Small food shops and petrol stations sell ice cream and frozen meals from narrow bays beside the till. They need an upright freezer with a glass door that shows the goods, runs from an ordinary socket and needs no installer. Two people bring it in and move it for cleaning, but it must stand firm in use. Customers open it all day, often with one hand, and don't always shut it. Staff restock it, lock it at night and clean the machinery from the front with a common screwdriver. The shop has no floor drain. The glass must stay clear of dew outside.

The refrigerant must have a warming potential below 150, and electrical safety follows EN 60335-2-89. We expect to sell 3,000 a year.

We are a maker of commercial cooling equipment, with sheet-metal, welding, machining, tube, coating, foaming and assembly shops. Regional suppliers offer castings, mouldings, thermoforming, extrusions, wire goods, springs, glass, turned parts, and refrigeration and electrical components.

| Need | Target or limit |
| --- | --- |
| Bay, including handle and cord | 800 wide, 1,000 deep, 2,300 mm high |
| Empty mass | 170 kg at most |
| Gross inside volume | 500 litres at least |
| Shelves | four, 300 N spread on each, height steps of 30 mm at most |
| Goods | -18 °C in a shop at 25 °C and 60% humidity |
| Door | opens 90° at least; shuts itself when let go anywhere up to 85°; opening pull 70 N at most |
| Tug on handle | 100 N forward, door shut or open, empty: no damage, no tipping |
| Supply | 230 V, 50 Hz, 800 W at most |
| Meltwater | 2 litres a day, disposed of without a drain |
| Factory cost | 950 euros at most |

# The design

**What the bay and the customer ask**

The walls and door hold back 43 K. The shelves carry 1,200 N. I take the door as 30 kg, since its glass alone will weigh about 20 kg. The hardest case for stability is an empty cabinet with its door open and a customer tugging the handle.

**Fitting cold box and machinery into one bay**

1. **The machinery goes underneath.** On top, the 24 kg condensing unit would sit about 1.7 m higher and put the condenser out of reach for brushing. Below, it stands in a steel base pan under the cold box, whose underside is 421 mm above the floor.

2. **The body is 685 mm wide, not 800.** The full width would need glass 711 mm wide instead of 596, or 23 kg instead of 19.5. The narrower liner is 565 mm wide and 685 deep. It holds 565 × 685 × 1,289 plus 565 × 625 × 233 mm, or 581 litres.

3. **Walls are 60 mm thick, filled with polyurethane foam at 45 kg/m³.** About 4.1 m² × 0.024 / 0.06 × 43 K leaks 71 W; 40 mm would leak 106 W. The foam bonds shell and liner, so thin sheet suffices: 0.76 mm steel outside (0.61 mm at the back) and 0.76 mm white aluminium inside. Stainless sides would be 19 kg of a metal at roughly three times the price, so the cost limit decides for painted steel. PVC strips bridge the opening, so that no sheet carries heat from shell to liner.

**A clear door that shuts itself**

4. **The glass has three panes.** With a transfer of 1.3 W/m²K, double glazing would be 1.3 × 43 / 8 = 7 K colder than the shop on its outer face, or 18 °C. Dew forms at 16.7 °C, too close for the colder edge of the glass. Three low-e panes at about 0.8 give 20.7 °C, for 6 kg more glass.

5. **One aluminium extrusion makes all four frame members.** PVC caps snap on behind it, hold the glass and take the magnetic gasket, so the frame's metal stays out of the cold air. Two 24 V heating tapes keep the door frame and the cabinet's face dry, even when the lights are off.

6. **A torsion spring in the hinge stile closes the door.** A rising hinge storing the same 3 N m × 1.75 rad = 5.2 J would lift a 300 N door by 17 mm, but at most 8 mm is free above it. The spring has 60 coils of 4 mm wire on a 19 mm mean diameter: 206,000 × 4⁴ / (64 × 19 × 60) = 723 N mm per radian. Wound by 240° it gives 3.0 N m shut, and 4.3 N m at 100°. Its 23 mm outside diameter fits the stile's 30 mm chamber. An index plate under the lower hinge sets the winding.

7. **A stay stops the door at 100°.** Its acetal roller runs in a steel track under the box. A spring-steel catch holds the door at that stop for restocking, with an estimated 10 N m. The lock's cam rises from the grille in front of a keeper under the door, and the track backs the cam.

**Cold air, frost and water**

8. **A fan blows air through a finned coil under the ceiling.** Cold plates in the walls would need no fan, but staff would have to empty the cabinet and thaw them. The coil's 76 aluminium fins, 4.7 mm apart to leave room for frost, give 3.3 m². Air falls behind a rear baffle, crosses the shelves and rises behind the door.

9. **An electric heater clears the frost.** The 570 W condensing unit and the 300 W heater would exceed 800 W together, so the controller stops the compressor and fans during defrost. Water runs down a tray sloped 3° to the rear and 1° to the left, then through a trap to a pan behind the condensing unit. Wicks lift it into the warm air. The pan holds 2.4 litres, more than a day's water.

10. **Propane is the refrigerant.** It meets the warming limit; the charge is kept to 150 g. The two joints made inside the liner are pressed, so no flame is needed there.

**Shelves that staff can move**

11. **Wire shelves rest on hooked clips.** Slots every 25 mm set the height. Even if the middle cross bar took half of 300 N, it would see 150 × 522 / 8 / 49.1 = 199 MPa, below the 235 MPa yield of its 7.94 mm rod. The outer cross bars stop against the clips, so a shelf must be lifted before it slides out.

**Standing firm, yet serviceable**

12. **Four castors and two front feet carry it.** When the loaded cabinet is rolled, each pair of castors takes about half of 149 + 122 kg, or 68 kg a castor, against a rating of 100. Counting only three, as is usual for uneven floors, gives 271 / 3 = 90 kg. Wound down 27 mm, a foot would leave its thread, and the cabinet could drop on a hand. A thin nut, locked for good on the end of each stud, meets the rail's weld nut at 13.5 mm and stops it.

13. **A 100 mm deep bulkhead sets the condensing unit back.** It keeps warm air from returning to the inlet, and adds 24 kg × 9.81 × 0.1 m = 24 N m against tipping. With the body's centre of mass taken 350 mm behind the front, it resists with 119 × 9.81 × 0.315 = 368 N m about the feet. The open door and a 100 N tug at the handle's top need 116 + 129 = 245 N m.

14. **The grille comes off with four screws.** No wire is attached to it; the controller stays on the cabinet. The screws go through its face into brackets that reach forward from the cabinet. In its sides they would miss cleaning from the front, as in a narrow bay the cabinet would first have to be rolled forward.

**How the pieces are made at 3,000 a year**

- Side panels, liner back and shelf rails: roll-formed, with one section all along.
- Other sheet parts: laser or turret, then brake where they have bends; holes stay clear of bends, or are drilled afterwards.
- Brackets of grille and header: progressive dies, at 6,000 a year of each. Shelf clips: blanked flat, at 48,000.
- Door members, handle, caps, breakers and gaskets: extruded and cut, with dies shared between lengths.
- Hinge plates: laser, brake and drill. Pins and bushes: turned.
- Shelves: bent rod and straight wire, resistance welded and coated.
- Evaporator: collared fins on expanded copper tubes, brazed on the bench.
- Condensate pan: vacuum-formed ABS with draft.
- Bought: condensing unit, glass, fan, heaters, controller, lights, lock, castors, feet and fasteners.

**Order of assembly**

1. Weld and coat the shell; fit the hinge reinforcements and face heater.
2. Join the liner with its breakers, and nest it in the shell.
3. Lay in refrigerant lines, drain and conduits; close the back and foam the empty cabinet in a jig.
4. Hang the tested evaporator and press its couplings.
5. Fit castor rails, electrical boxes, condensing unit, bulkhead, track, feet and their stops. Braze, test, evacuate and charge.
6. Fit drip tray, baffle, fan cover, shelf rails, clips and shelves.
7. Build the door, hang it, set it level and wind the closer.
8. Fit control box, header, grille, pan and rear guard; test earth, insulation and cooling.

**Check against the brief**

- Bay: met. Width is 692 mm over the header's side screws; depth is 864 from handle to cord gland, about 930 with the cord's bend; height is 2,065, or 2,079 with the feet wound 13.5 mm down. The bay allows 800, 1,000 and 2,300.
- Mass: estimated at 149 kg; to be weighed.
- Volume: met, 581 litres against 500.
- Shelves: met by calculation, with four shelves and 25 mm steps against 30. Under 300 N the cross bar sees 199 MPa and the side rods 75 × 430 / 4 / 49.1 = 164 MPa, below 235.
- -18 °C and dry glass: to be tested. The whole heat leak is estimated at 150 W.
- Door: opening met at 100°, against 90°. The spring should close it from below about 96°; friction is to be tested. The pull is estimated at 35 N, to be tested.
- Tug: the handle sees about 9 MPa, against a yield of some 170. With the door locked, the tug puts 100 × 628 / 102.5 = 613 N on the lock's cam, as it sits near the hinge; the strength of cam, track and screws is still to be worked out. Tipping has a margin of 1.5 on estimated masses. Both the stop and tipping are to be tested.
- Supply: met. Condensing unit, fan, controller, lights and tapes take 570 + 30 + 3 + 15 + 32 = 650 W, or about 660 with losses in the 24 V supplies, against 800.
- Refrigerant: met, with propane, whose warming potential is below 5 against 150. Safety to EN 60335-2-89: to be tested.
- Meltwater: evaporation to be tested.
- Cost: not costed; suppliers' prices and shop hours must be added up against 950 euros before release. Painted steel, shared extrusions and a bought condensing unit serve it.

I accept some weak spots. The drain tube leaves only about 6 mm of foam behind it in the rear wall. The door stays open only at its stop, not at 90°. The louvres stand 11 mm proud of the front. The header keeps its screws in its sides, so in a narrow bay the cabinet must be rolled forward to change its light.

design.py (build123d, millimetres) builds the pieces and their assembly, and ends with product, the parts list, where each made piece names the folder of its shop programs. Its other words: bodies: what moves as one, the first standing still; joins: how the copies of a body hold; joints: a tree, each at 0 in the pose drawn; after: joints that move first; holds_by: the pair that keeps a setting, or hand, or load; stops: copies that meet at the end of a range; loops: pins that close a linkage; followers: pushed along until they touch; springs: their two ends; cables: drawn only; order: each copy with the way it comes from, and how far; show: about six seconds of the product at work; along: threaded on before the wire is fixed; in_place: wound, tied or threaded where it sits; limbs: a latch, tab or flap that bends as part of its piece; carries: the load of its use; yearly: how many are made in a year; spec: the ratings, loads, sizes and flows of such a product; turn: leaves its place by turning. Part 1 of 4:

FILE: design.py
from itertools import pairwise
from math import atan2, cos, degrees, radians, sin, sqrt, tan

from build123d import *


# Upright glass-door display freezer. The cabinet's front face is y = 0.
W, H, DEPTH, NOSE = 685, 2065, 745, 60  # NOSE: header, door and grille stand in front of the cabinet
BASE_Z, DECK_Z = 95, 421  # undersides of the base pan and of the insulated box
THIN, SKIN, PANEL, STOUT, PLATE, CHANNEL, INDEX_T, HINGE_T = 0.61, 0.76, 0.91, 1.21, 3.04, 3.42, 4.76, 6.35  # sheet gauges
LAP, FACE, CORNER = 20, 40, 2.5  # lapped flanges; the front flange that the gasket seals on; relief at a tray's corner
WALL = 60  # foam
SIDE_X, FACE_X, SEAM_X, REAR_Y, FLOOR_Z = W / 2 - SKIN, W / 2 - FACE, W / 2 - LAP / 2, DEPTH - THIN, BASE_Z + STOUT
IN_X, IN_Y, IN_LOW, IN_TOP, LINTEL_Z = W / 2 - WALL, DEPTH - WALL, 483, H - WALL, 1772  # inside the liner
BREAKER_T, BREAKER_LAP, BREAKER_DEEP, REVEAL = 2, 26, 40, FACE_X - IN_X  # REVEAL: from the opening to the steel, all round
TAPE_W, TAPE_T, TAPE_OUT, TAPE_U, TAIL_W, TAIL_Z = 6, 2, 33, 23, 20, 1852  # heating tapes that keep the face and the door frame dry
CLEAR, PILOT, PILOT_DEEP = 4.5, 3.2, 12  # holes for the M4 and the 4.2 tapping screws
NUT_D, NUT_RIM, NUT_L, NUT_HEAD, CLOSED_L = {4: 6, 8: 11}, {4: 6.9, 8: 12}, {4: 10, 8: 16.4}, 0.5, 14  # rivet nuts by their thread
GUARD_Y, BULKHEAD_Y, UNIT_Z = REAR_Y + NUT_HEAD, -NUT_HEAD, FLOOR_Z + NUT_HEAD

# Running gear
RAIL_W, RAIL_H, RAIL_LIP, RAIL_YS = 70, 25, 20, (35, 620)
RIVET_D, RIVET_HOLE, RIVET_HEAD = 4.8, 4.9, 2
CASTOR_X, CASTOR_H, WHEEL_D, TRAIL = 270, BASE_Z - RAIL_H, 50, 22
FOOT_X, FOOT_H, SOLE_R, SOLE_T, FOOT_STUD, THIN_NUT, FOOT_TURNS, FOOT_DROP = 160, 20, 22, 3, 80, 5, 30 * 360, 9 * 360  # turns up, and down to the stop

# Header and grille
HEADER_Z, BORDER, DIFFUSER_T, GRILLE_Z = 1833, 14, 3, 407
BRACKET_ZS, BRACKET_L, BRACKET_LEG, BRACKET_PITCH, BRACKET_Y = (250, 1946), 100, 22, 80, -12
LOUVRE_L, LOUVRE_W, LOUVRE_H, LOUVRE_PITCH, LOUVRE_Z, LOUVRES = 556, 30, 11, 45, 171, 4
CONTROL_X, CONTROL_Y, CONTROL_Z, CONTROL_W, CONTROL_H, CONTROL_D, BEZEL = -156, 1.5 - NOSE, 372, 170, 42, 38, 5
BULKHEAD_X, CONTROL_RIGHT, CONTROL_TOP, CONTROL_LOW = FACE_X - 6, -62, GRILLE_Z - 4, 338  # the box that holds the controller
CONTROL_LEFT = PANEL - BULKHEAD_X
LOCK_X, LOCK_Z, LOCK_D, LOCK_FLAT, LOCK_L, CAM_L, CAM_T, CAM_PLAY = 216, 393, 19, 16, 15, 35, 4, 0.3
CAM_Y, CAM_LEAD = LOCK_L + 0.2 - NOSE, 1.5  # the cam's front face; the lead-in of its slot in the track

# Door. In its sections u runs inward from the outer edge and v backward from the front.
DOOR_W, DOOR_H, DOOR_Z, FRAME, FRAME_T = 670, 1395, 430, 48, 1.5
CHAMBER_U, CHAMBER_V, KEY_L, KEY_PLAY = 30, 32, 62, 0.15
POCKET_U, POCKET_V, SEAT_T, PANE, PANE_GAP = CHAMBER_U + 2 * FRAME_T, FRAME_T + CHAMBER_V, 1, 3.2, 9.2
PACKER_T, PACKER_L, GLASS_T = 3, 80, 3 * PANE + 2 * PANE_GAP  # packers, picked to suit each unit, fill the room round the glass
METAL_V, SNAP_U, SNAP = POCKET_V + FRAME_T, 17.6, 0.5  # behind METAL_V the frame is a PVC cap, with a barb each side of SNAP_U
GASKET_U, GASKET_H, MAGNET_W, MAGNET_T = 26, 13.5, 10, 3  # squeezed to 12 when shut; inboard of the hinge, so that it lifts off within 7 degrees
AXIS_U, AXIS_V = FRAME_T + CHAMBER_U / 2, FRAME_T + CHAMBER_V / 2
HINGE_X, HINGE_Y, DOOR_TOP, DOOR_MID = DOOR_W / 2 - AXIS_U, AXIS_V - NOSE, DOOR_Z + DOOR_H, DOOR_Z + DOOR_H / 2
HANDLE_L, HANDLE_Z, HANDLE_OUT, HANDLE_T = 240, 1166, 35, 3
BAR_W, BAR_T, BLOCK_W, BLOCK_T = 12.7, 7.938, 28.575, 12.7  # tapped bars in the frame's chamber
PIN_D, STUB_D, STUB_PITCH, STUB_FLAT, UPPER_PIN_L, PIN_BORE = 12.7, 10, 1.5, 3.8, 34, 5
UPPER_STUB, LOWER_STUB = (22, 2.5), (19, 9.5)  # whole length, and length without thread
BUSH_D, BUSH_GRIP, BUSH_BORE, BUSH_L, COLLAR_D, COLLAR_T = 18, 0.1, 13, 26, 24, 2  # pressing closes its bore by the grip
HINGE_W, HINGE_LEG, HINGE_R, HINGE_LOW, HINGE_HIGH = 40, 58, 9, DOOR_Z - COLLAR_T, DOOR_TOP + COLLAR_T + 1
HINGE_HOLES = [(x, z) for x in (-5, 5) for z in (-26, -48)]
CLOSER_LEG, SAG_ZS, SAG, ANCHOR_W, ANCHOR_L = 84, (-46, -72), 3, 36, 145  # the lower bracket slides SAG each way, to set the door level
INDEX_FLATS, INDEX_R, INDEXES = 34, 14, 6  # a spanner winds the closer in steps of 0.75 N m
CLOSER_BORE, CLOSER_WAY, CLOSER_HOLE, CLOSER_TURN = 24, 11, 29, -3  # the closer draws out downward, its anchor through a way beside the bore
KEYWAY_W, KEYWAY_R, KEYWAY_TURN, BACKING_D = 8.5, 14.6, 37, 20.6  # the spring's lower tang bears on a radial flank, and the bush's nose keeps it there
CLOSER_TWIST = 18  # the closer goes in turned back so far, so that the tang's knee passes the flank
SWING, STAY_R, STAY_L, STAY_W, TRACK_Y = 100, 158, 280, 22, -18  # the stay turns on the door STAY_R from the hinge, and slides in a track
PIVOT_D, PIVOT_L, SLIDER_D, SLIDER_L, ROLLER_D, TRACK_PLAY, KEEPER_D = 10, 10, 8, 8, 12, 0.4, 13
CATCH_L, CATCH_W, CATCH_LIFT, CATCH_LEAD = 200, 10, 6.5, 25  # holds the open door with about 10 N m
STAY_X, STAY_Z, TRACK_Z = HINGE_X - STAY_R, DOOR_Z + FRAME_T - PIVOT_L, DECK_Z - NUT_HEAD - PLATE
SHUT_X, OPEN_X = (HINGE_X - STAY_R * cos(a) - sqrt(STAY_L**2 - (TRACK_Y - HINGE_Y + STAY_R * sin(a)) ** 2) for a in (0, radians(SWING)))  # the slider's travel
WIRE, COIL_R, COIL_PITCH, COILS, TANG_R, TANG_L, PRELOAD = 4, 9.5, 4.2, 60, 8, 12, 240  # the closer's spring: 3 N m shut, 4.3 open
KEY_Z, CATCH_X, CATCH_Y = DOOR_Z + FRAME_T + KEY_PLAY, OPEN_X - 10 - CATCH_L, TRACK_Y + ROLLER_D / 2 + 2  # the root of the catch's finger
SPRING_Z = KEY_Z + KEY_L + TANG_R  # its first coil
ANCHOR_Z = SPRING_Z + COILS * COIL_PITCH + TANG_R + 1
LOWER_PIN_L = ANCHOR_Z + PLATE + 6 - HINGE_LOW
DOOR_LIGHT_L, HEADER_LIGHT_L, LIGHT_W, LIGHT_H, LUG_T, CORNER_LIGHT = 1240, 460, 30, 9, 3, 16
LIGHT_V, LEAD_U, LEAD_Z, LEAD_HOLE = POCKET_V + CORNER_LIGHT / 2, 12, 1740, 8

# Shelves
POST_YS, POST_Z, POST_L, POST_H, POST_HOLE_Y = (130, 560), 545, 1200, 10, 15.5  # slotted rails
SLOT_Z, SLOT_PITCH, SLOTS, SLOT_L, SLOT_W, CLIP_T, CLIP_SEAT = 40, 25, 45, 14, 2, 1.52, 2
CLIP_DROP = SLOT_W / 2 - sqrt(SLOT_W**2 - CLIP_T**2) / 2  # a clip seats this far above the slot's round end
CLIP_ZS = [POST_Z + SLOT_Z + k * SLOT_PITCH + CLIP_DROP for k in (4, 15, 26, 37)]
SHELF_W, SHELF_D, SHELF_Y, ROD, ROD_R, SHELF_WIRE, WIRE_PITCH, WIRES = 530, 600, 48, 7.938, 16, 3, 30, 17
BAR_YS = (POST_YS[0] + 6, sum(POST_YS) / 2, POST_YS[1] - 6)  # the outer cross bars stop against the clips

# Cooling system
TUBE, TUBE_WALL, SUCTION, CAPILLARY, CAPILLARY_BORE, SOCKET, LINE_R = 12.7, 0.7, 11.112, 2, 0.8, 12, 25
TUBE_PITCH, ROWS, COLUMNS, FINS, FIN_PITCH, FIN_T, FIN_HOLE = 44, 3, 4, 76, 4.7, 0.2, 13.1
COIL_Y, COIL_Z, END_X, END_REAR, END_LOW = 488, 1934, 180, 615, 1858
END_OUT, DAM_Y, DAM_LOW = END_X + STOUT, COIL_Y - COLUMNS * TUBE_PITCH / 2 - 1, 1840
MOUTH_X, LINE_X, CHASE_Y, ELBOW_L, ACCUMULATOR_L, CROSS_Z = END_X + 20, 255, 712, 53, 130, 380
REDUCER_D, REDUCER_BORE, REDUCER_L, REDUCER_HEAD = 6, 3, 14, 8
TUBES = [(COIL_Y + (c - 1.5) * TUBE_PITCH, COIL_Z + (r - 1) * TUBE_PITCH) for r in (2, 1, 0) for c in range(COLUMNS)[:: 1 if r == 1 else -1]]  # in the order of flow
(INLET_Y, INLET_Z), (OUTLET_Y, OUTLET_Z) = TUBES[0], TUBES[-1]
COVER_X, COVER_Y, COVER_Z, FILLER_W, FILLER_T = 270, 330, 1798, 15, 14  # it passes the shelf rails; foam fillers close it to the liner
TRAY_X, TRAY_Y, TRAY_Z, TRAY_W, TRAY_D, TRAY_WALL = -228, 635, 1812, 494, 304, 26  # from its lowest corner, at the left rear
TRAY_SLOPE, TRAY_FALL, TRAY_FOOT_Y = 3, 1, -284
SPOUT, SPOUT_WALL, SPOUT_L, SPOUT_X, SPOUT_Z = 12.7, 0.9, 55, 16, 7.7
DRAIN, DRAIN_WALL, DRAIN_R, DRAIN_Y, DRAIN_SLOPE = 22.225, 1, 44, 727, 5  # it falls on the wall's warm side
TRAP_X, TRAP_Y, TRAP_Z, TRAP_RISE = -55, 662, 220, 90
FAN_S, FAN_T, FAN_PITCH, FAN_FLANGE, FAN_Z = 150, 50, 135, 5, 1925
HEATER_Z, HEATER_L, HEATER_Y = 1853, 315, 1.5 * TUBE_PITCH
BAFFLE_W, BAFFLE_L, BAFFLE_Y, VENT_L, VENT_W = 520, 1240, 660, 50, 6
UNIT_W, UNIT_D, UNIT_H, UNIT_HX, UNIT_HY, UNIT_FAN, POT_A, POT_B, POT_H = 380, 450, 310, 350, 390, 254, 225, 175, 210
STUB_X, LIQUID_Z, GAS_Z = UNIT_W / 2 - 13, 80, 140  # its two tubes
PLENUM, AIR_W, AIR_H = 100, UNIT_W - 96, UNIT_H - 36  # the bulkhead's depth and its opening
UNIT_X, UNIT_Y = LINE_X - STUB_X, PLENUM + 4 + UNIT_D / 2  # it squeezes the air seal from 6 to 4
UNIT_FRONT, UNIT_MID, POT_Y = -UNIT_D / 2, UNIT_H / 2 + 10, 172 - UNIT_D / 2 + POT_B / 2
PAN_X, PAN_Y, PAN_W, PAN_D, PAN_H, PAN_T, PAN_RIM, KERB_H, TAB_H = 60, 638, 450, 148, 40, 2, 9, 12, 45
WICKS, WICK_X, WICK_PITCH, WICK_D, WICK_H = 16, 112, 16, 120, 130

# Wiring
WAY_X, WAY_Z, CONDUIT, GROMMET_Y, GLAND_Z, PLUG_X, PLUG_Y = -250, 1930, 20, 362, 119, -90, 830
HEADER_WAY_X, HEADER_WAY_Z, HEADER_CONDUIT = -285, H - WALL / 2, 12
BOX_X, BOX_Y, BOX_L, BOX_W, BOX_H, DRIVER_X, SUPPLY_X, DRIVER_Y, DRIVER_L = -270, 520, 90, 60, 45, -180, -240, 280, 139
CUTOUT_Y, CUTOUT_Z = 385, 1888

RIGHT, LEFT, BACK, FRONT, UP, DOWN = (1, 0, 0), (-1, 0, 0), (0, 1, 0), (0, -1, 0), (0, 0, 1), (0, 0, -1)
ON = (Align.CENTER, Align.CENTER, Align.MIN)
UNDER = (Align.CENTER, Align.CENTER, Align.MAX)


def at(x, y, z, way):
    """A place whose z axis points along way."""
    return Location(Plane((x, y, z), z_dir=way))


def ring(w, h, y):
    """Places of the top, bottom, right and left member of a mitred frame round the door's middle."""
    edges = ((0, h / 2, RIGHT), (0, -h / 2, LEFT), (w / 2, 0, DOWN), (-w / 2, 0, UP))
    return [Location(Plane((x, y, DOOR_MID + z), along, BACK)) for x, z, along in edges]


DOOR = ring(DOOR_W, DOOR_H, -NOSE)
OPENING = ring(2 * IN_X, LINTEL_Z - IN_LOW, SKIN)
POSTS = [Pos(s * (IN_X - NUT_HEAD), y, POST_Z) * Rot(Z=90 + 90 * s) for s in (-1, 1) for y in POST_YS]
SHELVES = [Pos(0, SHELF_Y, z + CLIP_SEAT + ROD / 2) for z in CLIP_ZS]
BRACKETS = [Pos(s * (W / 2 - PANEL), 0, z) * Rot(Y=90 - 90 * s) for z in BRACKET_ZS for s in (-1, 1)]
LOWER_HINGE, UPPER_HINGE = Pos(HINGE_X, HINGE_Y, HINGE_LOW), Pos(HINGE_X, HINGE_Y, HINGE_HIGH) * Rot(Y=180)
CLOSER = Pos(HINGE_X, HINGE_Y) * Rot(Z=CLOSER_TURN)  # so that its lower tang bears on the keyway's flank
ANGLE_Z, ANGLE_H, ANGLE_LEG = HINGE_HIGH + 37, 48, 50
CASTORS = [Pos(s * CASTOR_X, y, CASTOR_H) for y in RAIL_YS for s in (-1, 1)]
FEET = [Pos(s * FOOT_X, RAIL_YS[0], CASTOR_H) for s in (-1, 1)]
UNIT, FAN = Pos(UNIT_X, UNIT_Y, UNIT_Z), Pos(0, COVER_Y + FAN_T, FAN_Z) * Rot(X=90)
LOCK, HANDLE = Pos(LOCK_X, -NOSE, LOCK_Z) * Rot(X=90), Pos(-DOOR_W / 2, -NOSE, HANDLE_Z)
GLAND, FILLER = at(BOX_X, REAR_Y, GLAND_Z, BACK), at(0, DEPTH, DOOR_MID, BACK)
STAY = Pos(STAY_X, HINGE_Y, STAY_Z) * Rot(Z=degrees(atan2(TRACK_Y - HINGE_Y, SHUT_X - STAY_X)))
SLOPE = Pos(TRAY_X, TRAY_Y, TRAY_Z) * Rot(X=-TRAY_SLOPE)
TRAY = SLOPE * Rot(Y=-TRAY_FALL)
SPOUT_HOLE = at(SPOUT_X, 0, SPOUT_Z, BACK)
EARTHS = [Location(Plane(*place)) for place in (((BOX_X, 400, FLOOR_Z), RIGHT, UP), ((CONTROL_RIGHT - PANEL, 20, CONTROL_Z), UP, LEFT),
                                                ((-END_OUT, GROMMET_Y, 1970), UP, LEFT), ((-225, COVER_Y, 1950), LEFT, BACK))]  # base, control box, evaporator, fan cover
GROMMETS = [at(WAY_X, PLENUM - PANEL, CONTROL_Z, FRONT), at(-END_OUT, GROMMET_Y, WAY_Z, LEFT)]
DOOR_LEAD = at(DOOR_W / 2 - LEAD_U, METAL_V - NOSE, LEAD_Z, BACK)

# Screws: the seat of each head
BACK_SCREWS = [at(s * SEAM_X, DEPTH, DECK_Z + 35 + k * 316, BACK) for s in (-1, 1) for k in range(6)] + [at(0, DEPTH, z, BACK) for z in (DECK_Z + 11, H - 11)]
RIVET_NUTS = [at(s * x, y, z, way) for x, y, way, zs in ((W / 2 - LAP + 12, REAR_Y, BACK, (170, 385)), (FACE_X + 12, 0, FRONT, (130, 320))) for s in (-1, 1) for z in zs]
GUARD_SCREWS = [p * Pos(Z=NUT_HEAD + SKIN) for p in RIVET_NUTS[:4]]
BULKHEAD_SCREWS = [p * Pos(Z=NUT_HEAD + PANEL) for p in RIVET_NUTS[4:]]
RAIL_RIVETS = [at(x, y + s * RAIL_W / 2 + RAIL_LIP - 9, FLOOR_Z, UP) for y in RAIL_YS for s in (-1, 1) for x in (-330, -140, 140, 330)]
PANEL_SCREWS = [at(s * (W / 2 - 13), -NOSE, BRACKET_ZS[0] + k * BRACKET_PITCH / 2, FRONT) for s in (-1, 1) for k in (-1, 1)]  # the grille's, then the header's
PANEL_SCREWS += [at(s * W / 2, BRACKET_Y, BRACKET_ZS[1] + k * BRACKET_PITCH / 2, (s, 0, 0)) for s in (-1, 1) for k in (-1, 1)]
POST_HOLES = [at(PANEL, s * POST_HOLE_Y, z, RIGHT) for s in (-1, 1) for z in (15, POST_L - 15)]
POST_SCREWS = [post * hole for post in POSTS for hole in POST_HOLES]
BAFFLE_SCREWS = [at(s * (BAFFLE_W / 2 + 10), IN_Y - SKIN, z, FRONT) for s in (-1, 1) for z in (620, 1170, 1720)]
COIL_SCREWS = [at(s * (END_X + 20), y, IN_TOP - NUT_HEAD - STOUT, DOWN) for s in (-1, 1) for y in (COVER_Y + 18, END_REAR - 12)]
TRACK_SCREWS = [at(x, 25, TRACK_Z, DOWN) for x in (-110, 160, 220)]
CATCH_SCREWS = [at(x, 25, TRACK_Z - PLATE, DOWN) for x in (40, 100)]
ANCHOR_SCREWS = [at(FACE_X + 15, y, DECK_Z - NUT_HEAD - HINGE_T, DOWN) for y in (40, 85, 130)]
POST_NUTS, COIL_NUTS, TRACK_NUTS, CATCH_NUTS, ANCHOR_NUTS = ([p * Pos(Z=-t - NUT_HEAD) for p in screws] for screws, t in (
    (POST_SCREWS, PANEL), (COIL_SCREWS, STOUT), (TRACK_SCREWS, PLATE), (CATCH_SCREWS, 2 * PLATE), (ANCHOR_SCREWS, HINGE_T)))
DECK_NUTS = TRACK_NUTS + CATCH_NUTS + ANCHOR_NUTS
CLOSED_NUTS = POST_NUTS + COIL_NUTS + DECK_NUTS
TRAY_SCREWS = [TRAY * at(s * (END_X - 12) - TRAY_X, TRAY_FOOT_Y, 0, DOWN) for s in (-1, 1)]
CONTROL_SCREWS = [*[at(x, PLENUM - 2 * PANEL, CONTROL_LOW - 26, FRONT) for x in (-275, -110)], at(CONTROL_LEFT + PANEL, 30, CONTROL_LOW - 26, RIGHT)]
LID_SCREWS = [at(CONTROL_LEFT, -35, CONTROL_LOW + 8, LEFT), *[at(CONTROL_RIGHT, y, CONTROL_LOW + 8, RIGHT) for y in (-35, 60)]]
COVER_SCREWS = [at(s * (END_X + 13), COVER_Y - PANEL, z, FRONT) for s in (-1, 1) for z in (1870, 1985)]
BOX_SCREWS = [at(BOX_X + s * (BOX_L / 2 + 7), BOX_Y, FLOOR_Z + LUG_T, UP) for s in (-1, 1)]
DRIVER_SCREWS = [at(x, DRIVER_Y + s * (DRIVER_L / 2 + 7), FLOOR_Z + LUG_T, UP) for x in (DRIVER_X, SUPPLY_X) for s in (-1, 1)]
HEADER_LIGHT_SCREWS = [at(s * (HEADER_LIGHT_L / 2 + 7), -LUG_T, BRACKET_ZS[1], FRONT) for s in (-1, 1)]
DOOR_LIGHT_SCREWS = [DOOR[2] * at(s * (DOOR_LIGHT_L / 2 + 7), FRAME + LUG_T, LIGHT_V, BACK) for s in (-1, 1)]
PROBE_SCREWS = [at(-130, COVER_Y - PANEL - 1, 1900, FRONT), at(-END_OUT - 1, 592, 1900, LEFT)]
CUTOUT_SCREWS = [at(-END_OUT - 0.6, CUTOUT_Y, CUTOUT_Z + s * 12, LEFT) for s in (-1, 1)]
HEATER_NUTS = [at(-END_OUT, COIL_Y + s * HEATER_Y, HEATER_Z, LEFT) for s in (-1, 1)]
FAN_SCREWS = [at(s * FAN_PITCH / 2, COVER_Y - PANEL, FAN_Z + k * FAN_PITCH / 2, FRONT) for s in (-1, 1) for k in (-1, 1)]
EARTH_SCREWS = [p * at(0, 0, -t, DOWN) for p, t in zip(EARTHS, (STOUT, PANEL, STOUT, PANEL))]
UNIT_BOLTS = [UNIT * Pos(s * UNIT_HX / 2, k * UNIT_HY / 2, 2) for s in (-1, 1) for k in (-1, 1)]
UNIT_NUTS = [p * Pos(Z=-2 - NUT_HEAD) for p in UNIT_BOLTS]
HINGE_SCREWS = [UPPER_HINGE * at(x, -HINGE_Y - HINGE_T, z, FRONT) for x, z in HINGE_HOLES]
SAG_WASHERS = [LOWER_HINGE * at(0, -HINGE_Y - HINGE_T, z, FRONT) for z in SAG_ZS]
INDEX_SCREW = at(-INDEX_R, 0, -HINGE_T - INDEX_T, DOWN)  # from the lower hinge
PIVOT, KEEPER = at(STAY_X, HINGE_Y, DOOR_Z, DOWN), at(LOCK_X, CAM_Y + CAM_T + CAM_PLAY + KEEPER_D / 2, DOOR_Z, DOWN)  # the lock's cam rises in front of the keeper's head
HANDLE_SCREWS = [HANDLE * at(6, -HANDLE_T, z, FRONT) for z in (-90, 0, 90)]

# Middle lines of the tubes in the rear wall
STUB_Y, CAPILLARY_Y = UNIT_Y + UNIT_D / 2 - SOCKET, CHASE_Y + (SUCTION + CAPILLARY) / 2 + 0.05
ACCUMULATOR_Y = OUTLET_Y + ELBOW_L - SOCKET

INLET_JOINT, OUTLET_JOINT = INLET_Y + ELBOW_L + REDUCER_L + 1, ACCUMULATOR_Y + ACCUMULATOR_L + 1  # the y of the two couplings
SUCTION_PATH = [(LINE_X, OUTLET_JOINT + 1, OUTLET_Z), (LINE_X, CHASE_Y, OUTLET_Z), (LINE_X, CHASE_Y, UNIT_Z + GAS_Z), (LINE_X, STUB_Y, UNIT_Z + GAS_Z)]

CAPILLARY_PATH = [(LINE_X, INLET_JOINT + 1, INLET_Z), (LINE_X, CAPILLARY_Y, INLET_Z), (LINE_X, CAPILLARY_Y, CROSS_Z),
                  *[(UNIT_X - STUB_X, y, z) for y, z in ((CAPILLARY_Y, CROSS_Z), (STUB_Y + 60, CROSS_Z), (STUB_Y + 60, UNIT_Z + LIQUID_Z), (STUB_Y, UNIT_Z + LIQUID_Z))]]
DRAIN_X, SPOUT_Y, DRAIN_Z = (TRAY * SPOUT_HOLE * Pos(Z=SPOUT_L - 15)).position  # the spout reaches 30 into the drain, with 3.5 of room all round
DRAIN_MOUTH, DRAIN_IN_LINER, DRAIN_KNEE = ((DRAIN_X, y, DRAIN_Z + (SPOUT_Y - y) * tan(radians(DRAIN_SLOPE))) for y in (SPOUT_Y - 15, IN_Y, DRAIN_Y))
# The trap holds 12 of water: it keeps damp air out, and lets air bubble in as the cabinet cools, so that the door opens again
DRAIN_PATH = [DRAIN_MOUTH, DRAIN_KNEE, (DRAIN_X, DRAIN_Y, TRAP_Z), (TRAP_X, TRAP_Y, TRAP_Z + TRAP_RISE), (TRAP_X, TRAP_Y, TRAP_Z - 30)]
CONDUIT_PATH = [(WAY_X, IN_Y - 10, WAY_Z), (WAY_X, CHASE_Y, WAY_Z), (WAY_X, CHASE_Y, DECK_Z - 10)]
HEADER_PATH = [(HEADER_WAY_X, -4, HEADER_WAY_Z), (HEADER_WAY_X, CHASE_Y, HEADER_WAY_Z), (HEADER_WAY_X, CHASE_Y, DECK_Z - 10)]


def within(place, screws):
    return [place.inverse() * screw for screw in screws]


def bore(places, d, depth=12):
    with Locations(*places):
        Cylinder(d / 2, depth, mode=Mode.SUBTRACT)


def block(x0, x1, y0, y1, z0, z1, mode=Mode.ADD):
    with Locations(((x0 + x1) / 2, (y0 + y1) / 2, (z0 + z1) / 2)):
        Box(abs(x1 - x0), abs(y1 - y0), abs(z1 - z0), mode=mode)


def folded(plane, line, t, start, end, r=None):
    """Sheet t thick on the left of line, bent with an inside radius of r or t, from start to end along the axis square to plane."""
    near = [Vector(p) for p in line]
    normals = [(b - a).normalized().rotate(Axis.Z, 90) for a, b in pairwise(near)]
    far = [p + (m + n) * t / (1 + m.dot(n)) for p, m, n in zip(near, normals[:1] + normals, normals + normals[-1:])]
    way, r = sum(plane.z_dir), r or t
    with BuildPart() as strip:
        with BuildSketch(plane.offset(way * start)) as edge:
            Polygon(near + far[::-1])
            for a, b, (m, n) in zip(near[1:], far[1:], pairwise(normals)):
                for corner, radius in zip((b, a) if m.cross(n).Z > 0 else (a, b), (r, r + t)):
                    fillet(edge.vertices().sort_by_distance(corner)[0], radius)
        extrude(amount=end - start, dir=plane.z_dir * way)
    return strip.part


def u_line(half, z, leg):
    """Outside of a U whose floor is at z and whose legs rise by leg, or hang if it is negative."""
    return [(-half, z + leg), (-half, z), (half, z), (half, z + leg)][:: 1 if leg > 0 else -1]


def bent(points, radius, d, wall=0):
    """Rod or tube along points."""
    with BuildPart() as tube:
        with BuildLine() as path:
            FilletPolyline(points, radius=radius)
        with BuildSketch(Plane(points[0], z_dir=Vector(points[1]) - Vector(points[0]))):
            Circle(d / 2)
            if wall:
                Circle(d / 2 - wall, mode=Mode.SUBTRACT)
        sweep(path=path.wire())
    return tube.part


def mitred(length, outline, *hollows):
    """A profile along x, mitred at both ends; length is measured at u = 0."""
    with BuildPart() as member:
        with BuildSketch(Plane.YZ):
            Polygon(outline)
            for hollow in hollows:
                Polygon(hollow, mode=Mode.SUBTRACT)
        extrude(amount=length, both=True)
        with BuildSketch():
            Polygon((-length / 2 - 60, -60), (length / 2 + 60, -60), (length / 2 - 60, 60), (60 - length / 2, 60))
        extrude(amount=100, both=True, mode=Mode.INTERSECT)
    return member.part


def corners(u0, u1, v0, v1):
    return [(u0, v0), (u1, v0), (u1, v1), (u0, v1)]


def both_sides(u, half):
    """An outline that is symmetric about u, from one half of it."""
    return [(u + du, v) for du, v in half] + [(u - du, v) for du, v in half[::-1]]


def turned(*profile):
    with BuildPart() as part:
        with BuildSketch(Plane.XZ):
            Polygon(profile)
        revolve(axis=Axis.Z)
    return part.part


# ---------------------------------------------------------------- shell
def make_side(s):
    """Right (s = 1) or left (s = -1) side panel."""
    with BuildPart() as side:
        line = [(s * FACE_X, 0), (s * W / 2, 0), (s * W / 2, REAR_Y), (s * (W / 2 - LAP), REAR_Y)]
        add(folded(Plane.XY, line[::s], SKIN, BASE_Z, H))
        bore(BACK_SCREWS, PILOT)
        bore(RIVET_NUTS, NUT_D[4])
        bore(HINGE_SCREWS, 5.5, 20)
        bore(SAG_WASHERS, 6.6, 20)
    return side.part


def make_top():
    """The top, with the apron behind the header."""
    with BuildPart() as top:
        add(folded(Plane.YZ, [(REAR_Y, H - LAP), (REAR_Y, H), (0, H), (0, LINTEL_Z + REVEAL)], SKIN, 0.3 - FACE_X, FACE_X - 0.3))
        add(folded(Plane.XZ, u_line(SIDE_X, H, -LAP), SKIN, 3, REAR_Y - 3))
        bore(BACK_SCREWS + HEADER_LIGHT_SCREWS, PILOT)
        bore([at(*HEADER_PATH[0], FRONT)], HEADER_CONDUIT + 0.4)
        bore([at(0, 0, TAIL_Z, FRONT)], 10)  # the face heater's tail closes it
    return top.part


def make_deck():
    """Underside of the insulated box, with the sill under the door."""
    with BuildPart() as deck:
        add(folded(Plane.YZ, [(0, IN_LOW - REVEAL), (0, DECK_Z), (REAR_Y, DECK_Z), (REAR_Y, DECK_Z + LAP)], SKIN, 0.3 - FACE_X, FACE_X - 0.3))
        add(folded(Plane.XZ, u_line(SIDE_X, DECK_Z, LAP), SKIN, 3, REAR_Y - 3))
        for x, r in ((LINE_X, 8), (DRAIN_X, 12), (WAY_X, 11), (HEADER_WAY_X, 7)):  # notches for the tubes
            block(x - r, x + r, CHASE_Y - r, DEPTH, DECK_Z - 1, DECK_Z + LAP, Mode.SUBTRACT)
        bore(BACK_SCREWS[-2:], PILOT)
        bore(DECK_NUTS, NUT_D[4])
    return deck.part


def make_base():
    """Base pan; its tall sides stiffen the side panels under the deck."""
    with BuildPart() as base:
        add(folded(Plane.YZ, [(1, BASE_Z), (REAR_Y, BASE_Z), (REAR_Y, BASE_Z + TAB_H)], STOUT, LAP + 2 - W / 2, W / 2 - LAP - 2))
        add(folded(Plane.XZ, u_line(SIDE_X, BASE_Z, DECK_Z - BASE_Z - 2), STOUT, 3, REAR_Y - 3))
        block(BOX_X + 35, W / 2 - LAP, REAR_Y - STOUT, DEPTH, BASE_Z + KERB_H, DECK_Z, Mode.SUBTRACT)  # the condensate pan slides out over it
        bore([Pos(PAN_X - PAN_W / 2 - 25, y, BASE_Z) for y in (560, 700)], 10)  # spilt water leaves before it reaches the wiring
        bore(RAIL_RIVETS, RIVET_HOLE)
        bore(FEET, 22, 2 * FLOOR_Z)  # the feet's studs and their stops pass through the pan
        bore(EARTH_SCREWS[:1], CLEAR)
        bore(BOX_SCREWS, PILOT)
        bore(DRIVER_SCREWS, 2.7)
        bore(UNIT_NUTS, NUT_D[8])
        bore([GLAND], 16.2)
    return base.part


def make_back():
    with BuildPart() as back:
        block(2 - W / 2, W / 2 - 2, REAR_Y, DEPTH, DECK_Z, H - 2)
        bore(BACK_SCREWS, CLEAR)
        bore([FILLER], 30)  # the foam goes in here
    return back.part


GUARD_SLOTS, GLAND_NOTCH = (36, 4, 17, 58), 30  # columns, rows and their pitches


def make_rear_guard():
    with BuildPart() as guard:
        low, high = BASE_Z + KERB_H + 1, DECK_Z - 1
        with BuildSketch(Plane.XZ.offset(-GUARD_Y)):
            with Locations((0, (low + high) / 2)):
                Rectangle(W - 4, high - low)
                with GridLocations(*GUARD_SLOTS[2:], *GUARD_SLOTS[:2]):
                    SlotOverall(VENT_L, VENT_W, rotation=90, mode=Mode.SUBTRACT)
        extrude(amount=-SKIN)
        block(BOX_X - GLAND_NOTCH / 2, BOX_X + GLAND_NOTCH / 2, REAR_Y, DEPTH + 2, BASE_Z, GLAND_Z + GLAND_NOTCH / 2, Mode.SUBTRACT)
        bore(GUARD_SCREWS, CLEAR)
    return guard.part


def make_bulkhead():
    """Keeps the condenser's warm air from coming back to the grille. Its depth sets the unit's weight back, against the open door."""
    with BuildPart() as bulkhead:
        half, x = FACE_X + 16.5, BULKHEAD_X
        line = [(half, BULKHEAD_Y), (x, BULKHEAD_Y), (x, PLENUM), (-x, PLENUM), (-x, BULKHEAD_Y), (-half, BULKHEAD_Y)]
        add(folded(Plane.XY, line, PANEL, FLOOR_Z + RIVET_HEAD + 1, DECK_Z - 1))
        block(x - 5, W, -5, 4, HINGE_LOW - CLOSER_LEG - 5, DECK_Z, Mode.SUBTRACT)  # lower hinge
        with BuildSketch(Plane.XZ.offset(-PLENUM)):
            with Locations((UNIT_X, UNIT_Z + UNIT_MID)):
                RectangleRounded(AIR_W, AIR_H, 5)
        extrude(amount=PANEL, mode=Mode.SUBTRACT)
        bore(BULKHEAD_SCREWS, CLEAR)
        bore(CONTROL_SCREWS, PILOT)
        bore(GROMMETS[:1], CONDUIT)
    return bulkhead.part


def make_tapping_angle():
    """Takes the upper hinge's screws, in the foam of the right front corner."""
    with BuildPart() as angle:
        add(folded(Plane.XY, [(FACE_X, SKIN), (SIDE_X, SKIN), (SIDE_X, ANGLE_LEG)], HINGE_T, -ANGLE_H / 2, ANGLE_H / 2, HINGE_R))
        bore(within(Pos(Z=ANGLE_Z), HINGE_SCREWS), 5, 40)
    return angle.part


def make_hinge_anchor():
    """Takes the lower hinge's screws, and leads their load into the deck, which also carries the door's stop."""
    with BuildPart() as anchor:
        z = DECK_Z - NUT_HEAD
        add(folded(Plane.YZ, [(ANCHOR_L, z), (SKIN, z), (SKIN, HINGE_LOW - CLOSER_LEG)], HINGE_T, FACE_X, FACE_X + ANCHOR_W, HINGE_R))
        bore(SAG_WASHERS, 6, 40)
        bore(ANCHOR_SCREWS, CLEAR, 20)
    return anchor.part


def make_panel_bracket(grille):
    """The grille's bracket reaches forward, to take its screws from the front; the header's takes them from the side."""
    with BuildPart() as bracket:
        y = PANEL - NOSE
        start = [(2 - BRACKET_LEG, y), (0, y)] if grille else [(0, -BRACKET_LEG)]  # the bulkhead passes between the front legs
        add(folded(Plane.XY, [*start, (0, 0), (-BRACKET_LEG, 0)], STOUT, -BRACKET_L / 2, BRACKET_L / 2))
        bore(within(BRACKETS[1], PANEL_SCREWS[2:4]) if grille else within(BRACKETS[3], PANEL_SCREWS[6:]), PILOT)
    return bracket.part


def make_castor_rail(front):
    with BuildPart() as rail:
        y, under = RAIL_W / 2, RAIL_H - CHANNEL  # both lips point to the rear
        add(folded(Plane.YZ, [(RAIL_LIP - y, RAIL_H), (-y, RAIL_H), (-y, 0), (y, 0), (y, under), (y + RAIL_LIP, under)], CHANNEL, -W / 2, W / 2))
        bore(within(Pos(0, RAIL_YS[0], CASTOR_H), CASTORS[:2] + (FEET if front else [])), 11)
        bore(within(Pos(0, RAIL_YS[0], CASTOR_H), RAIL_RIVETS[:8]), RIVET_HOLE)
    return rail.part


# ---------------------------------------------------------------- liner and insulation
LINER_X, LINER_Y = IN_X + 2 * SKIN, IN_Y + 2 * SKIN  # over the laps


def make_liner_side():
    with BuildPart() as side:
        with BuildSketch(Plane.YZ):
            Polygon((LAP, IN_LOW + 1), (IN_Y - 1, IN_LOW + 1), (IN_Y - 1, IN_TOP - 1), (WALL, IN_TOP - 1), (WALL, LINTEL_Z), (LAP, LINTEL_Z))
        extrude(amount=SKIN)
        bore(within(Pos(X=-IN_X), POST_NUTS[:8]), NUT_D[4])
    return side.part


def make_liner_back():
    with BuildPart() as back:
        add(folded(Plane.XY, u_line(LINER_X, IN_Y + SKIN, -LAP), SKIN, IN_LOW + 1, IN_TOP - 1))
        bore(BAFFLE_SCREWS, PILOT)
        for (x, _, z), d in ((SUCTION_PATH[0], 13), (CAPILLARY_PATH[0], 8), (DRAIN_IN_LINER, 23), (CONDUIT_PATH[0], CONDUIT + 0.2)):
            bore([at(x, IN_Y, z, BACK)], d)
    return back.part


def make_liner_floor():
    with BuildPart() as floor:
        z = IN_LOW - SKIN
        add(folded(Plane.YZ, [(LAP, z), (LINER_Y, z), (LINER_Y, z + LAP)], SKIN, 1 - IN_X, IN_X - 1))
        add(folded(Plane.XZ, u_line(LINER_X, z, LAP), SKIN, LAP, IN_Y - LAP - 1))
    return floor.part


def make_liner_ceiling():
    """The ceiling, which comes down behind the header to the top of the opening."""
    with BuildPart() as ceiling:
        z, y = IN_TOP + SKIN, WALL - SKIN
        add(folded(Plane.YZ, [(LINER_Y, z - LAP), (LINER_Y, z), (y, z), (y, LINTEL_Z + SKIN), (LAP, LINTEL_Z + SKIN)], SKIN, 1 - IN_X, IN_X - 1))
        add(folded(Plane.XZ, u_line(LINER_X, z, -LAP), SKIN, WALL + 3, IN_Y - LAP - 1))
        bore(COIL_NUTS, NUT_D[4])
    return ceiling.part


def make_breaker(length):
    """Lies behind the shell's front flange and over the liner's edge; its rebate takes the sealant that keeps damp air from the foam."""
    t, rebate = BREAKER_T, [(-BREAKER_LAP, 0.7), (5 - BREAKER_LAP, 0.7), (5 - BREAKER_LAP, 0)]  # the sealant isn't drawn
    return mitred(length, [*rebate, (t, 0), (t, BREAKER_DEEP), (0, BREAKER_DEEP), (0, t), (-BREAKER_LAP, t)])


def make_insulation():
    """Rigid polyurethane of 45 kg/m3, 11 kg in all, foamed between shell and liner."""
    with BuildPart() as foam:
        low, high, edge = DECK_Z + SKIN, H - SKIN, 2.5
        block(edge - SIDE_X, SIDE_X - edge, edge, REAR_Y - edge, low, high)
        block(-SIDE_X, SIDE_X, edge, REAR_Y - edge, low + LAP, high - LAP)
        block(LAP + 1 - W / 2, W / 2 - LAP - 1, SKIN, REAR_Y, low + LAP, high - LAP)
        block(-IN_X - SKIN, IN_X + SKIN, WALL - SKIN, IN_Y + SKIN, IN_LOW - SKIN, IN_TOP + SKIN, Mode.SUBTRACT)  # liner
        block(-IN_X - SKIN, IN_X + SKIN, 0, WALL, IN_LOW - SKIN, LINTEL_Z + SKIN, Mode.SUBTRACT)  # opening
        for y, z0, z1 in ((LAP, IN_LOW - SKIN, IN_LOW + LAP), (WALL - SKIN, IN_TOP - LAP, IN_TOP + SKIN)):  # the liner's laps
            block(-LINER_X, LINER_X, y, LINER_Y, z0, z1, Mode.SUBTRACT)
        block(-LINER_X, LINER_X, IN_Y - LAP, IN_Y + SKIN, IN_LOW, IN_TOP, Mode.SUBTRACT)
        block(-IN_X - TAPE_OUT, IN_X + TAPE_OUT, 0, SKIN + TAPE_T, IN_LOW - TAPE_OUT, LINTEL_Z + TAPE_OUT, Mode.SUBTRACT)  # breakers and face heater
        block(-TAIL_W / 2, TAIL_W / 2, 0, SKIN + TAPE_T, LINTEL_Z, TAIL_Z + TAIL_W / 2, Mode.SUBTRACT)
        for x, y in ((FACE_X, HINGE_T + 3), (SIDE_X - HINGE_T - 3, ANGLE_LEG)):  # tapping angle
            block(x, W, 0, y, ANGLE_Z - ANGLE_H / 2, ANGLE_Z + ANGLE_H / 2, Mode.SUBTRACT)
        block(LINE_X - 0.8, LINE_X + 0.8, CHASE_Y, CAPILLARY_Y, DECK_Z, OUTLET_Z - LINE_R + 5, Mode.SUBTRACT)  # solder between the two lines
        for path, d in ((SUCTION_PATH, SUCTION), (CAPILLARY_PATH[:3], CAPILLARY), (CONDUIT_PATH, CONDUIT), (HEADER_PATH, HEADER_CONDUIT)):
            add(bent(path, LINE_R, d), mode=Mode.SUBTRACT)
        add(bent(DRAIN_PATH[:3], DRAIN_R, DRAIN), mode=Mode.SUBTRACT)
        bore(CLOSED_NUTS, NUT_D[4], 2 * CLOSED_L)
        bore(BAFFLE_SCREWS, PILOT, 2 * PILOT_DEEP)
    return foam.part


# ---------------------------------------------------------------- header and grille
def make_header():
    with BuildPart() as header:
        add(folded(Plane.XY, u_line(W / 2, -NOSE, NOSE - 1), PANEL, HEADER_Z + CORNER, H - CORNER))
        add(folded(Plane.YZ, [(-1, H), (-NOSE, H), (-NOSE, H - BORDER)], PANEL, CORNER - W / 2, W / 2 - CORNER))
        add(folded(Plane.YZ, [(-NOSE, HEADER_Z + BORDER), (-NOSE, HEADER_Z), (-1, HEADER_Z)], PANEL, CORNER - W / 2, HINGE_X - HINGE_W / 2 - 3))  # stops at the hinge
        block(BORDER - W / 2, W / 2 - BORDER, -NOSE, -NOSE + PANEL, HEADER_Z + BORDER, H - BORDER, Mode.SUBTRACT)
        bore(PANEL_SCREWS[4:], CLEAR)
    return header.part


def make_diffuser():
    with BuildPart() as diffuser:
        with BuildSketch(Plane.XZ):
            RectangleRounded(W - 7, H - HEADER_Z - 7, 2)
        extrude(amount=-DIFFUSER_T)
    return diffuser.part

def make_grille():
    with BuildPart() as grille:
        add(folded(Plane.XY, u_line(W / 2, -NOSE, NOSE - 1), PANEL, BASE_Z + CORNER, GRILLE_Z - CORNER))
        add(folded(Plane.YZ, [(-8, GRILLE_Z), (-NOSE, GRILLE_Z), (-NOSE, BASE_Z), (LAP - NOSE, BASE_Z)], PANEL, CORNER - W / 2, W / 2 - CORNER))  # open below for air
        with Locations(*[Pos(0, -NOSE, LOUVRE_Z + k * LOUVRE_PITCH) * Rot(Z=180) for k in range(LOUVRES)]):  # hoods, open downward
            for y, mode in ((0, Mode.ADD), (-PANEL, Mode.SUBTRACT)):
                with Locations((0, y, 0)):
                    Wedge(LOUVRE_L, LOUVRE_H, LOUVRE_W, LOUVRE_H, 0, LOUVRE_L - LOUVRE_H, 0, align=(Align.CENTER, Align.MIN, Align.CENTER), mode=mode)
        with BuildSketch(Plane.XZ.offset(NOSE)):
            with Locations((LOCK_X, LOCK_Z)):  # double-D hole for a 19 mm cam lock
                Circle(LOCK_D / 2 + 0.1)
                Rectangle(LOCK_FLAT + 0.2, 2 * LOCK_D, mode=Mode.INTERSECT)
            with Locations((CONTROL_X, CONTROL_Z)):
                Rectangle(CONTROL_W + 2 * BEZEL + 2, CONTROL_H + 2 * BEZEL + 2)  # it comes off over the controller, with no wire on it
        extrude(amount=-PANEL, mode=Mode.SUBTRACT)
        block(LOCK_X - CAM_L, LOCK_X + 10, CAM_Y - 1.5, CAM_Y + CAM_T + 1.5, GRILLE_Z - 2, GRILLE_Z, Mode.SUBTRACT)  # the cam rises through it
        bore(PANEL_SCREWS[:4], CLEAR)
    return grille.part


def make_control_box():
    """Holds the controller, and keeps fingers and drips from its terminals and cores as far as the bulkhead."""
    with BuildPart() as box:
        rear, skirt = PLENUM - PANEL, CONTROL_LOW - 35
        add(folded(Plane.YZ, [(rear, skirt), (rear, CONTROL_TOP), (CONTROL_Y, CONTROL_TOP), (CONTROL_Y, CONTROL_LOW)], PANEL, CONTROL_LEFT + CORNER, CONTROL_RIGHT - CORNER))
        add(folded(Plane.XZ, [(CONTROL_RIGHT, CONTROL_LOW), (CONTROL_RIGHT, CONTROL_TOP), (CONTROL_LEFT, CONTROL_TOP), (CONTROL_LEFT, skirt)], PANEL, CONTROL_Y + CORNER, rear - CORNER))
        with Locations((CONTROL_X, CONTROL_Y, CONTROL_Z)):
            Box(CONTROL_W + 0.4, 2 * PANEL, CONTROL_H + 0.4, mode=Mode.SUBTRACT)
        bore(CONTROL_SCREWS + LID_SCREWS + EARTH_SCREWS[1:2], CLEAR)
        bore(GROMMETS[:1], CONDUIT + 7)
    return box.part


def make_control_lid():
    with BuildPart() as lid:
        with Locations(((CONTROL_LEFT + CONTROL_RIGHT) / 2, 0, 0)):
            add(folded(Plane.XZ, u_line((CONTROL_RIGHT - CONTROL_LEFT) / 2 - PANEL, CONTROL_LOW, 16), PANEL, CONTROL_Y + 1.5, PLENUM - 2.5))
        bore(LID_SCREWS, PILOT)
    return lid.part


# ---------------------------------------------------------------- door
def make_door_member(length, place, holes):
    """Extrusion with a chamber for the corner keys, a lip in front of the glass, and two ribs for the cap."""
    t, v, neck = FRAME_T, METAL_V, POCKET_U - SNAP_U
    ribs = both_sides(SNAP_U, [(neck, v), (neck, v + t), (neck + SNAP + 0.1, v + t), (neck + SNAP + 0.1, v + 2), (neck - 0.2, v + 3), (neck - t, v + 3), (neck - t, v)])
    with BuildPart() as member:
        add(mitred(length, [(0, 0), (FRAME, 0), (FRAME, t), (POCKET_U, t), *ribs[1:], (0, v)], corners(t, t + CHAMBER_U, t, POCKET_V)))
        for screws, d, depth in holes:
            bore(within(place, screws), d, 2 * depth)
    return member.part


# holes of the top rail, bottom rail, hinge stile and handle stile: places, diameter, depth
DOOR_HOLES = [[([at(HINGE_X, HINGE_Y, DOOR_TOP, UP)], BUSH_D + 0.5, 10)],
              [([at(HINGE_X, HINGE_Y, DOOR_Z, DOWN)], CLOSER_HOLE, 3), ([PIVOT], PIVOT_D + 0.5, 10), ([KEEPER], 9, 10)],
              [([DOOR_LEAD], LEAD_HOLE, 8)],
              [(HANDLE_SCREWS, CLEAR, 8)]]
DOOR_LENGTHS = (DOOR_W, DOOR_W, DOOR_H, DOOR_H)
LIGHT_HOLES = [([p * Pos(Z=-LUG_T) for p in DOOR_LIGHT_SCREWS], 2.7, 8), ([DOOR[2] * at(DOOR_MID - LEAD_Z, FRAME, LIGHT_V, BACK)], 4.5, 14.5)]


def make_door_frame(k):
    return make_door_member(DOOR_LENGTHS[k], DOOR[k], DOOR_HOLES[k])


def make_door_cap(length, holes=()):
    """The thermal break: it snaps over the frame's ribs, holds the glass in and takes the gasket, so that no metal meets the cold air."""
    t, v, back, leg, seat = FRAME_T, METAL_V, FRAME - FRAME_T, SNAP_U - FRAME_T, POCKET_U + PACKER_T + SEAT_T
    legs = both_sides(SNAP_U, [(SNAP_U, v), (leg, v), (leg - SNAP - 0.1, v + 1), (leg - SNAP - 0.1, v + t), (leg, v + t), (leg, back)])
    box = both_sides(GASKET_U, [(4 + t, back), (4 + t, FRAME - 8)])
    groove = both_sides(GASKET_U, [(2.5, FRAME), (2.5, back), (4, back), (4, FRAME - 6.5)])
    lip = [(FRAME, FRAME), (FRAME, POCKET_V), (seat, POCKET_V), (seat, v), (FRAME - 2.5, v), (FRAME - 2.5, back), (2 * SNAP_U, back)]
    with BuildPart() as cap:
        add(mitred(length, [*lip, *legs[:6], *box, *legs[6:], (0, FRAME), *groove[::-1]]))
        for screws, d, depth in holes:
            bore(within(DOOR[2], screws), d, 2 * depth)
    return cap.part


def make_corner_key():
    """Drawn for the lower right corner, round the hinge's axis."""
    with BuildPart() as key:
        a = CHAMBER_U / 2 - KEY_PLAY
        with BuildSketch(Plane.XZ):
            Polygon((a, 0), (a, KEY_L), (-a, KEY_L), (-a, 2 * a), (a - KEY_L, 2 * a), (a - KEY_L, 0))
        extrude(amount=CHAMBER_V / 2 - KEY_PLAY, both=True)
    return key.part


KEY_BORE, KEY_DRILL, KEY_SEAT = 13.5, 17.5, BUSH_L + 2


def make_hinge_key():
    with BuildPart() as key:
        add(make_corner_key())
        bore([Pos()], KEY_BORE, 2 * KEY_L)
        add(turned((0, 0), (BUSH_D / 2, 0), (BUSH_D / 2, KEY_SEAT), (KEY_DRILL / 2, KEY_SEAT),
                   (0, KEY_SEAT + KEY_DRILL / 2 * tan(radians(31)))), mode=Mode.SUBTRACT)  # reamed, over the drill's point
    return key.part


def closer_ways():
    """Beside the closer's bore: the way of its anchor, and the keyway of the spring's lower tang."""
    with BuildSketch() as ways:
        with Locations(Rot(Z=CLOSER_TWIST)):
            Rectangle(CLOSER_BORE / 2, CLOSER_WAY, align=(Align.MIN, Align.MAX))
        with Locations(Rot(Z=KEYWAY_TURN) * Pos(Y=-WIRE / 2)):
            Rectangle(KEYWAY_R, KEYWAY_W, align=Align.MIN)
        Circle(KEYWAY_R, mode=Mode.INTERSECT)
    return ways.sketch


def make_closer_key():
    """The closer passes through it; the keyway takes the spring's lower tang."""
    with BuildPart() as key:
        add(make_corner_key())
        bore([Pos()], CLOSER_BORE, 2 * KEY_L)
        extrude(closer_ways(), amount=KEY_L, mode=Mode.SUBTRACT)
    return key.part


def make_glazing_channel(length):
    """Wraps the edge of the glass; its fins fold, and take up the scatter of the glass's thickness."""
    edge, half, tip = POCKET_U + PACKER_T, CHAMBER_V / 2, GLASS_T / 2 - 0.5
    fins = [point for u in (FRAME, FRAME - 5) for point in ((u, half - SEAT_T), (u, tip), (u - 1, tip), (u - 1.5, half - SEAT_T))]
    side = [(edge, half), (FRAME, half), *fins[1:], (edge + SEAT_T, half - SEAT_T)]
    return mitred(length, [(u, AXIS_V + v) for u, v in side] + [(u, AXIS_V - v) for u, v in side[::-1]])


def make_glass():
    with BuildPart() as glass:
        w, h = (size - 2 * (POCKET_U + PACKER_T + SEAT_T) for size in (DOOR_W, DOOR_H))
        Box(w, GLASS_T, h)
        with Locations(*[(0, s * (PANE + PANE_GAP) / 2, 0) for s in (-1, 1)]):  # argon, inside the spacers
            Box(w - 20, PANE_GAP, h - 20, mode=Mode.SUBTRACT)
    return glass.part


MAGNET = corners(GASKET_U - MAGNET_W / 2, GASKET_U + MAGNET_W / 2, FRAME + GASKET_H - 1 - MAGNET_T, FRAME + GASKET_H - 1)


def make_gasket(length):
    """Dart, foot, a pocket for the magnet strip, and between them a bellows so thin that the closer's spring squeezes it."""
    v, tip = FRAME, FRAME + GASKET_H  # at its free height it reaches into the cabinet's face, where the bellows would fold
    neck, fold, wall = 2.5, 9.3, 1.05  # wall: along u, on legs 0.5 thick
    pleat = [(neck, v + 1), (fold, (v + tip) / 2 - 2), (neck, tip - 5)]
    outline = both_sides(GASKET_U, [(1, v - 5.5), (3.1, v - FRAME_T), (2.3, v - FRAME_T), (2.3, v), (9, v), (9, v + 1), *pleat, (6, tip - 5), (6, tip)])
    return mitred(length, outline, both_sides(GASKET_U, [(0.8, v - 3), *[(du - wall, high) for du, high in pleat]]), MAGNET)


def make_magnet_strip(length):
    return mitred(length, MAGNET)


def make_handle():
    with BuildPart() as handle:
        line = [(35, HANDLE_T - HANDLE_OUT + 6), (35, HANDLE_T - HANDLE_OUT), (17, HANDLE_T - HANDLE_OUT), (17, 0), (0, 0)]
        add(folded(Plane.XY, line, HANDLE_T, -HANDLE_L / 2, HANDLE_L / 2))
        bore(within(HANDLE, HANDLE_SCREWS), CLEAR)
    return handle.part


HANDLE_BAR = HANDLE * Pos(FRAME_T + BAR_W / 2, FRAME_T + BAR_T / 2)
DOOR_BLOCK, BLOCK_L = Pos((STAY_X + LOCK_X) / 2, FRAME_T + CHAMBER_V - BLOCK_W / 2 - NOSE, DOOR_Z + FRAME_T + BLOCK_T / 2), 80


def make_handle_bar():
    with BuildPart() as bar:
        Box(BAR_W, BAR_T, HANDLE_L - 30)
        bore(within(HANDLE_BAR, HANDLE_SCREWS), 4, 40)
    return bar.part


def make_door_block():
    """Takes the stay's pivot and the lock's keeper."""
    with BuildPart() as bar:
        Box(BLOCK_L, BLOCK_W, BLOCK_T)
        bore(within(DOOR_BLOCK, [PIVOT, KEEPER]), 8, 40)
    return bar.part


def bracket_body(leg):
    with BuildPart() as bracket:
        add(folded(Plane.YZ, [(-HINGE_Y, -leg), (-HINGE_Y, 0), (-13.5, 0)], HINGE_T, -HINGE_W / 2, HINGE_W / 2, HINGE_R))
        fillet(bracket.edges().filter_by(Axis.Z).group_by(Axis.Y)[0], 10)
    return bracket.part


def d_hole():
    """Keys a hinge pin."""
    with BuildSketch() as hole:
        Circle(STUB_D / 2 + 0.1)
        with Locations((0, STUB_FLAT + 0.1)):
            Rectangle(2 * STUB_D, STUB_D, align=(Align.CENTER, Align.MIN), mode=Mode.SUBTRACT)
    return hole.sketch


def make_hinge_bracket():
    with BuildPart() as bracket:
        add(bracket_body(HINGE_LEG))
        extrude(d_hole(), amount=-HINGE_T, mode=Mode.SUBTRACT)
        bore(within(UPPER_HINGE, HINGE_SCREWS), 5.5, 20)
    return bracket.part


def make_closer_bracket():
    """The lower hinge: the pin turns in it while the closer is wound."""
    with BuildPart() as bracket:
        add(bracket_body(CLOSER_LEG))
        bore([Pos()], STUB_D + 0.2, 2 * HINGE_T)
        bore([INDEX_SCREW], 4, 30)
        with BuildSketch(Plane.XZ.offset(HINGE_Y)):
            with Locations(*[(0, z) for z in SAG_ZS]):
                SlotCenterToCenter(2 * SAG, 6.6)
        extrude(amount=HINGE_T, mode=Mode.SUBTRACT)
    return bracket.part


def make_index_plate():
    with BuildPart() as plate:
        with BuildSketch():
            RegularPolygon(INDEX_FLATS / 2, 6, major_radius=False)
            add(d_hole(), mode=Mode.SUBTRACT)
            with PolarLocations(INDEX_R, INDEXES):
                Circle(CLEAR / 2, mode=Mode.SUBTRACT)
        extrude(amount=INDEX_T)
    return plate.part
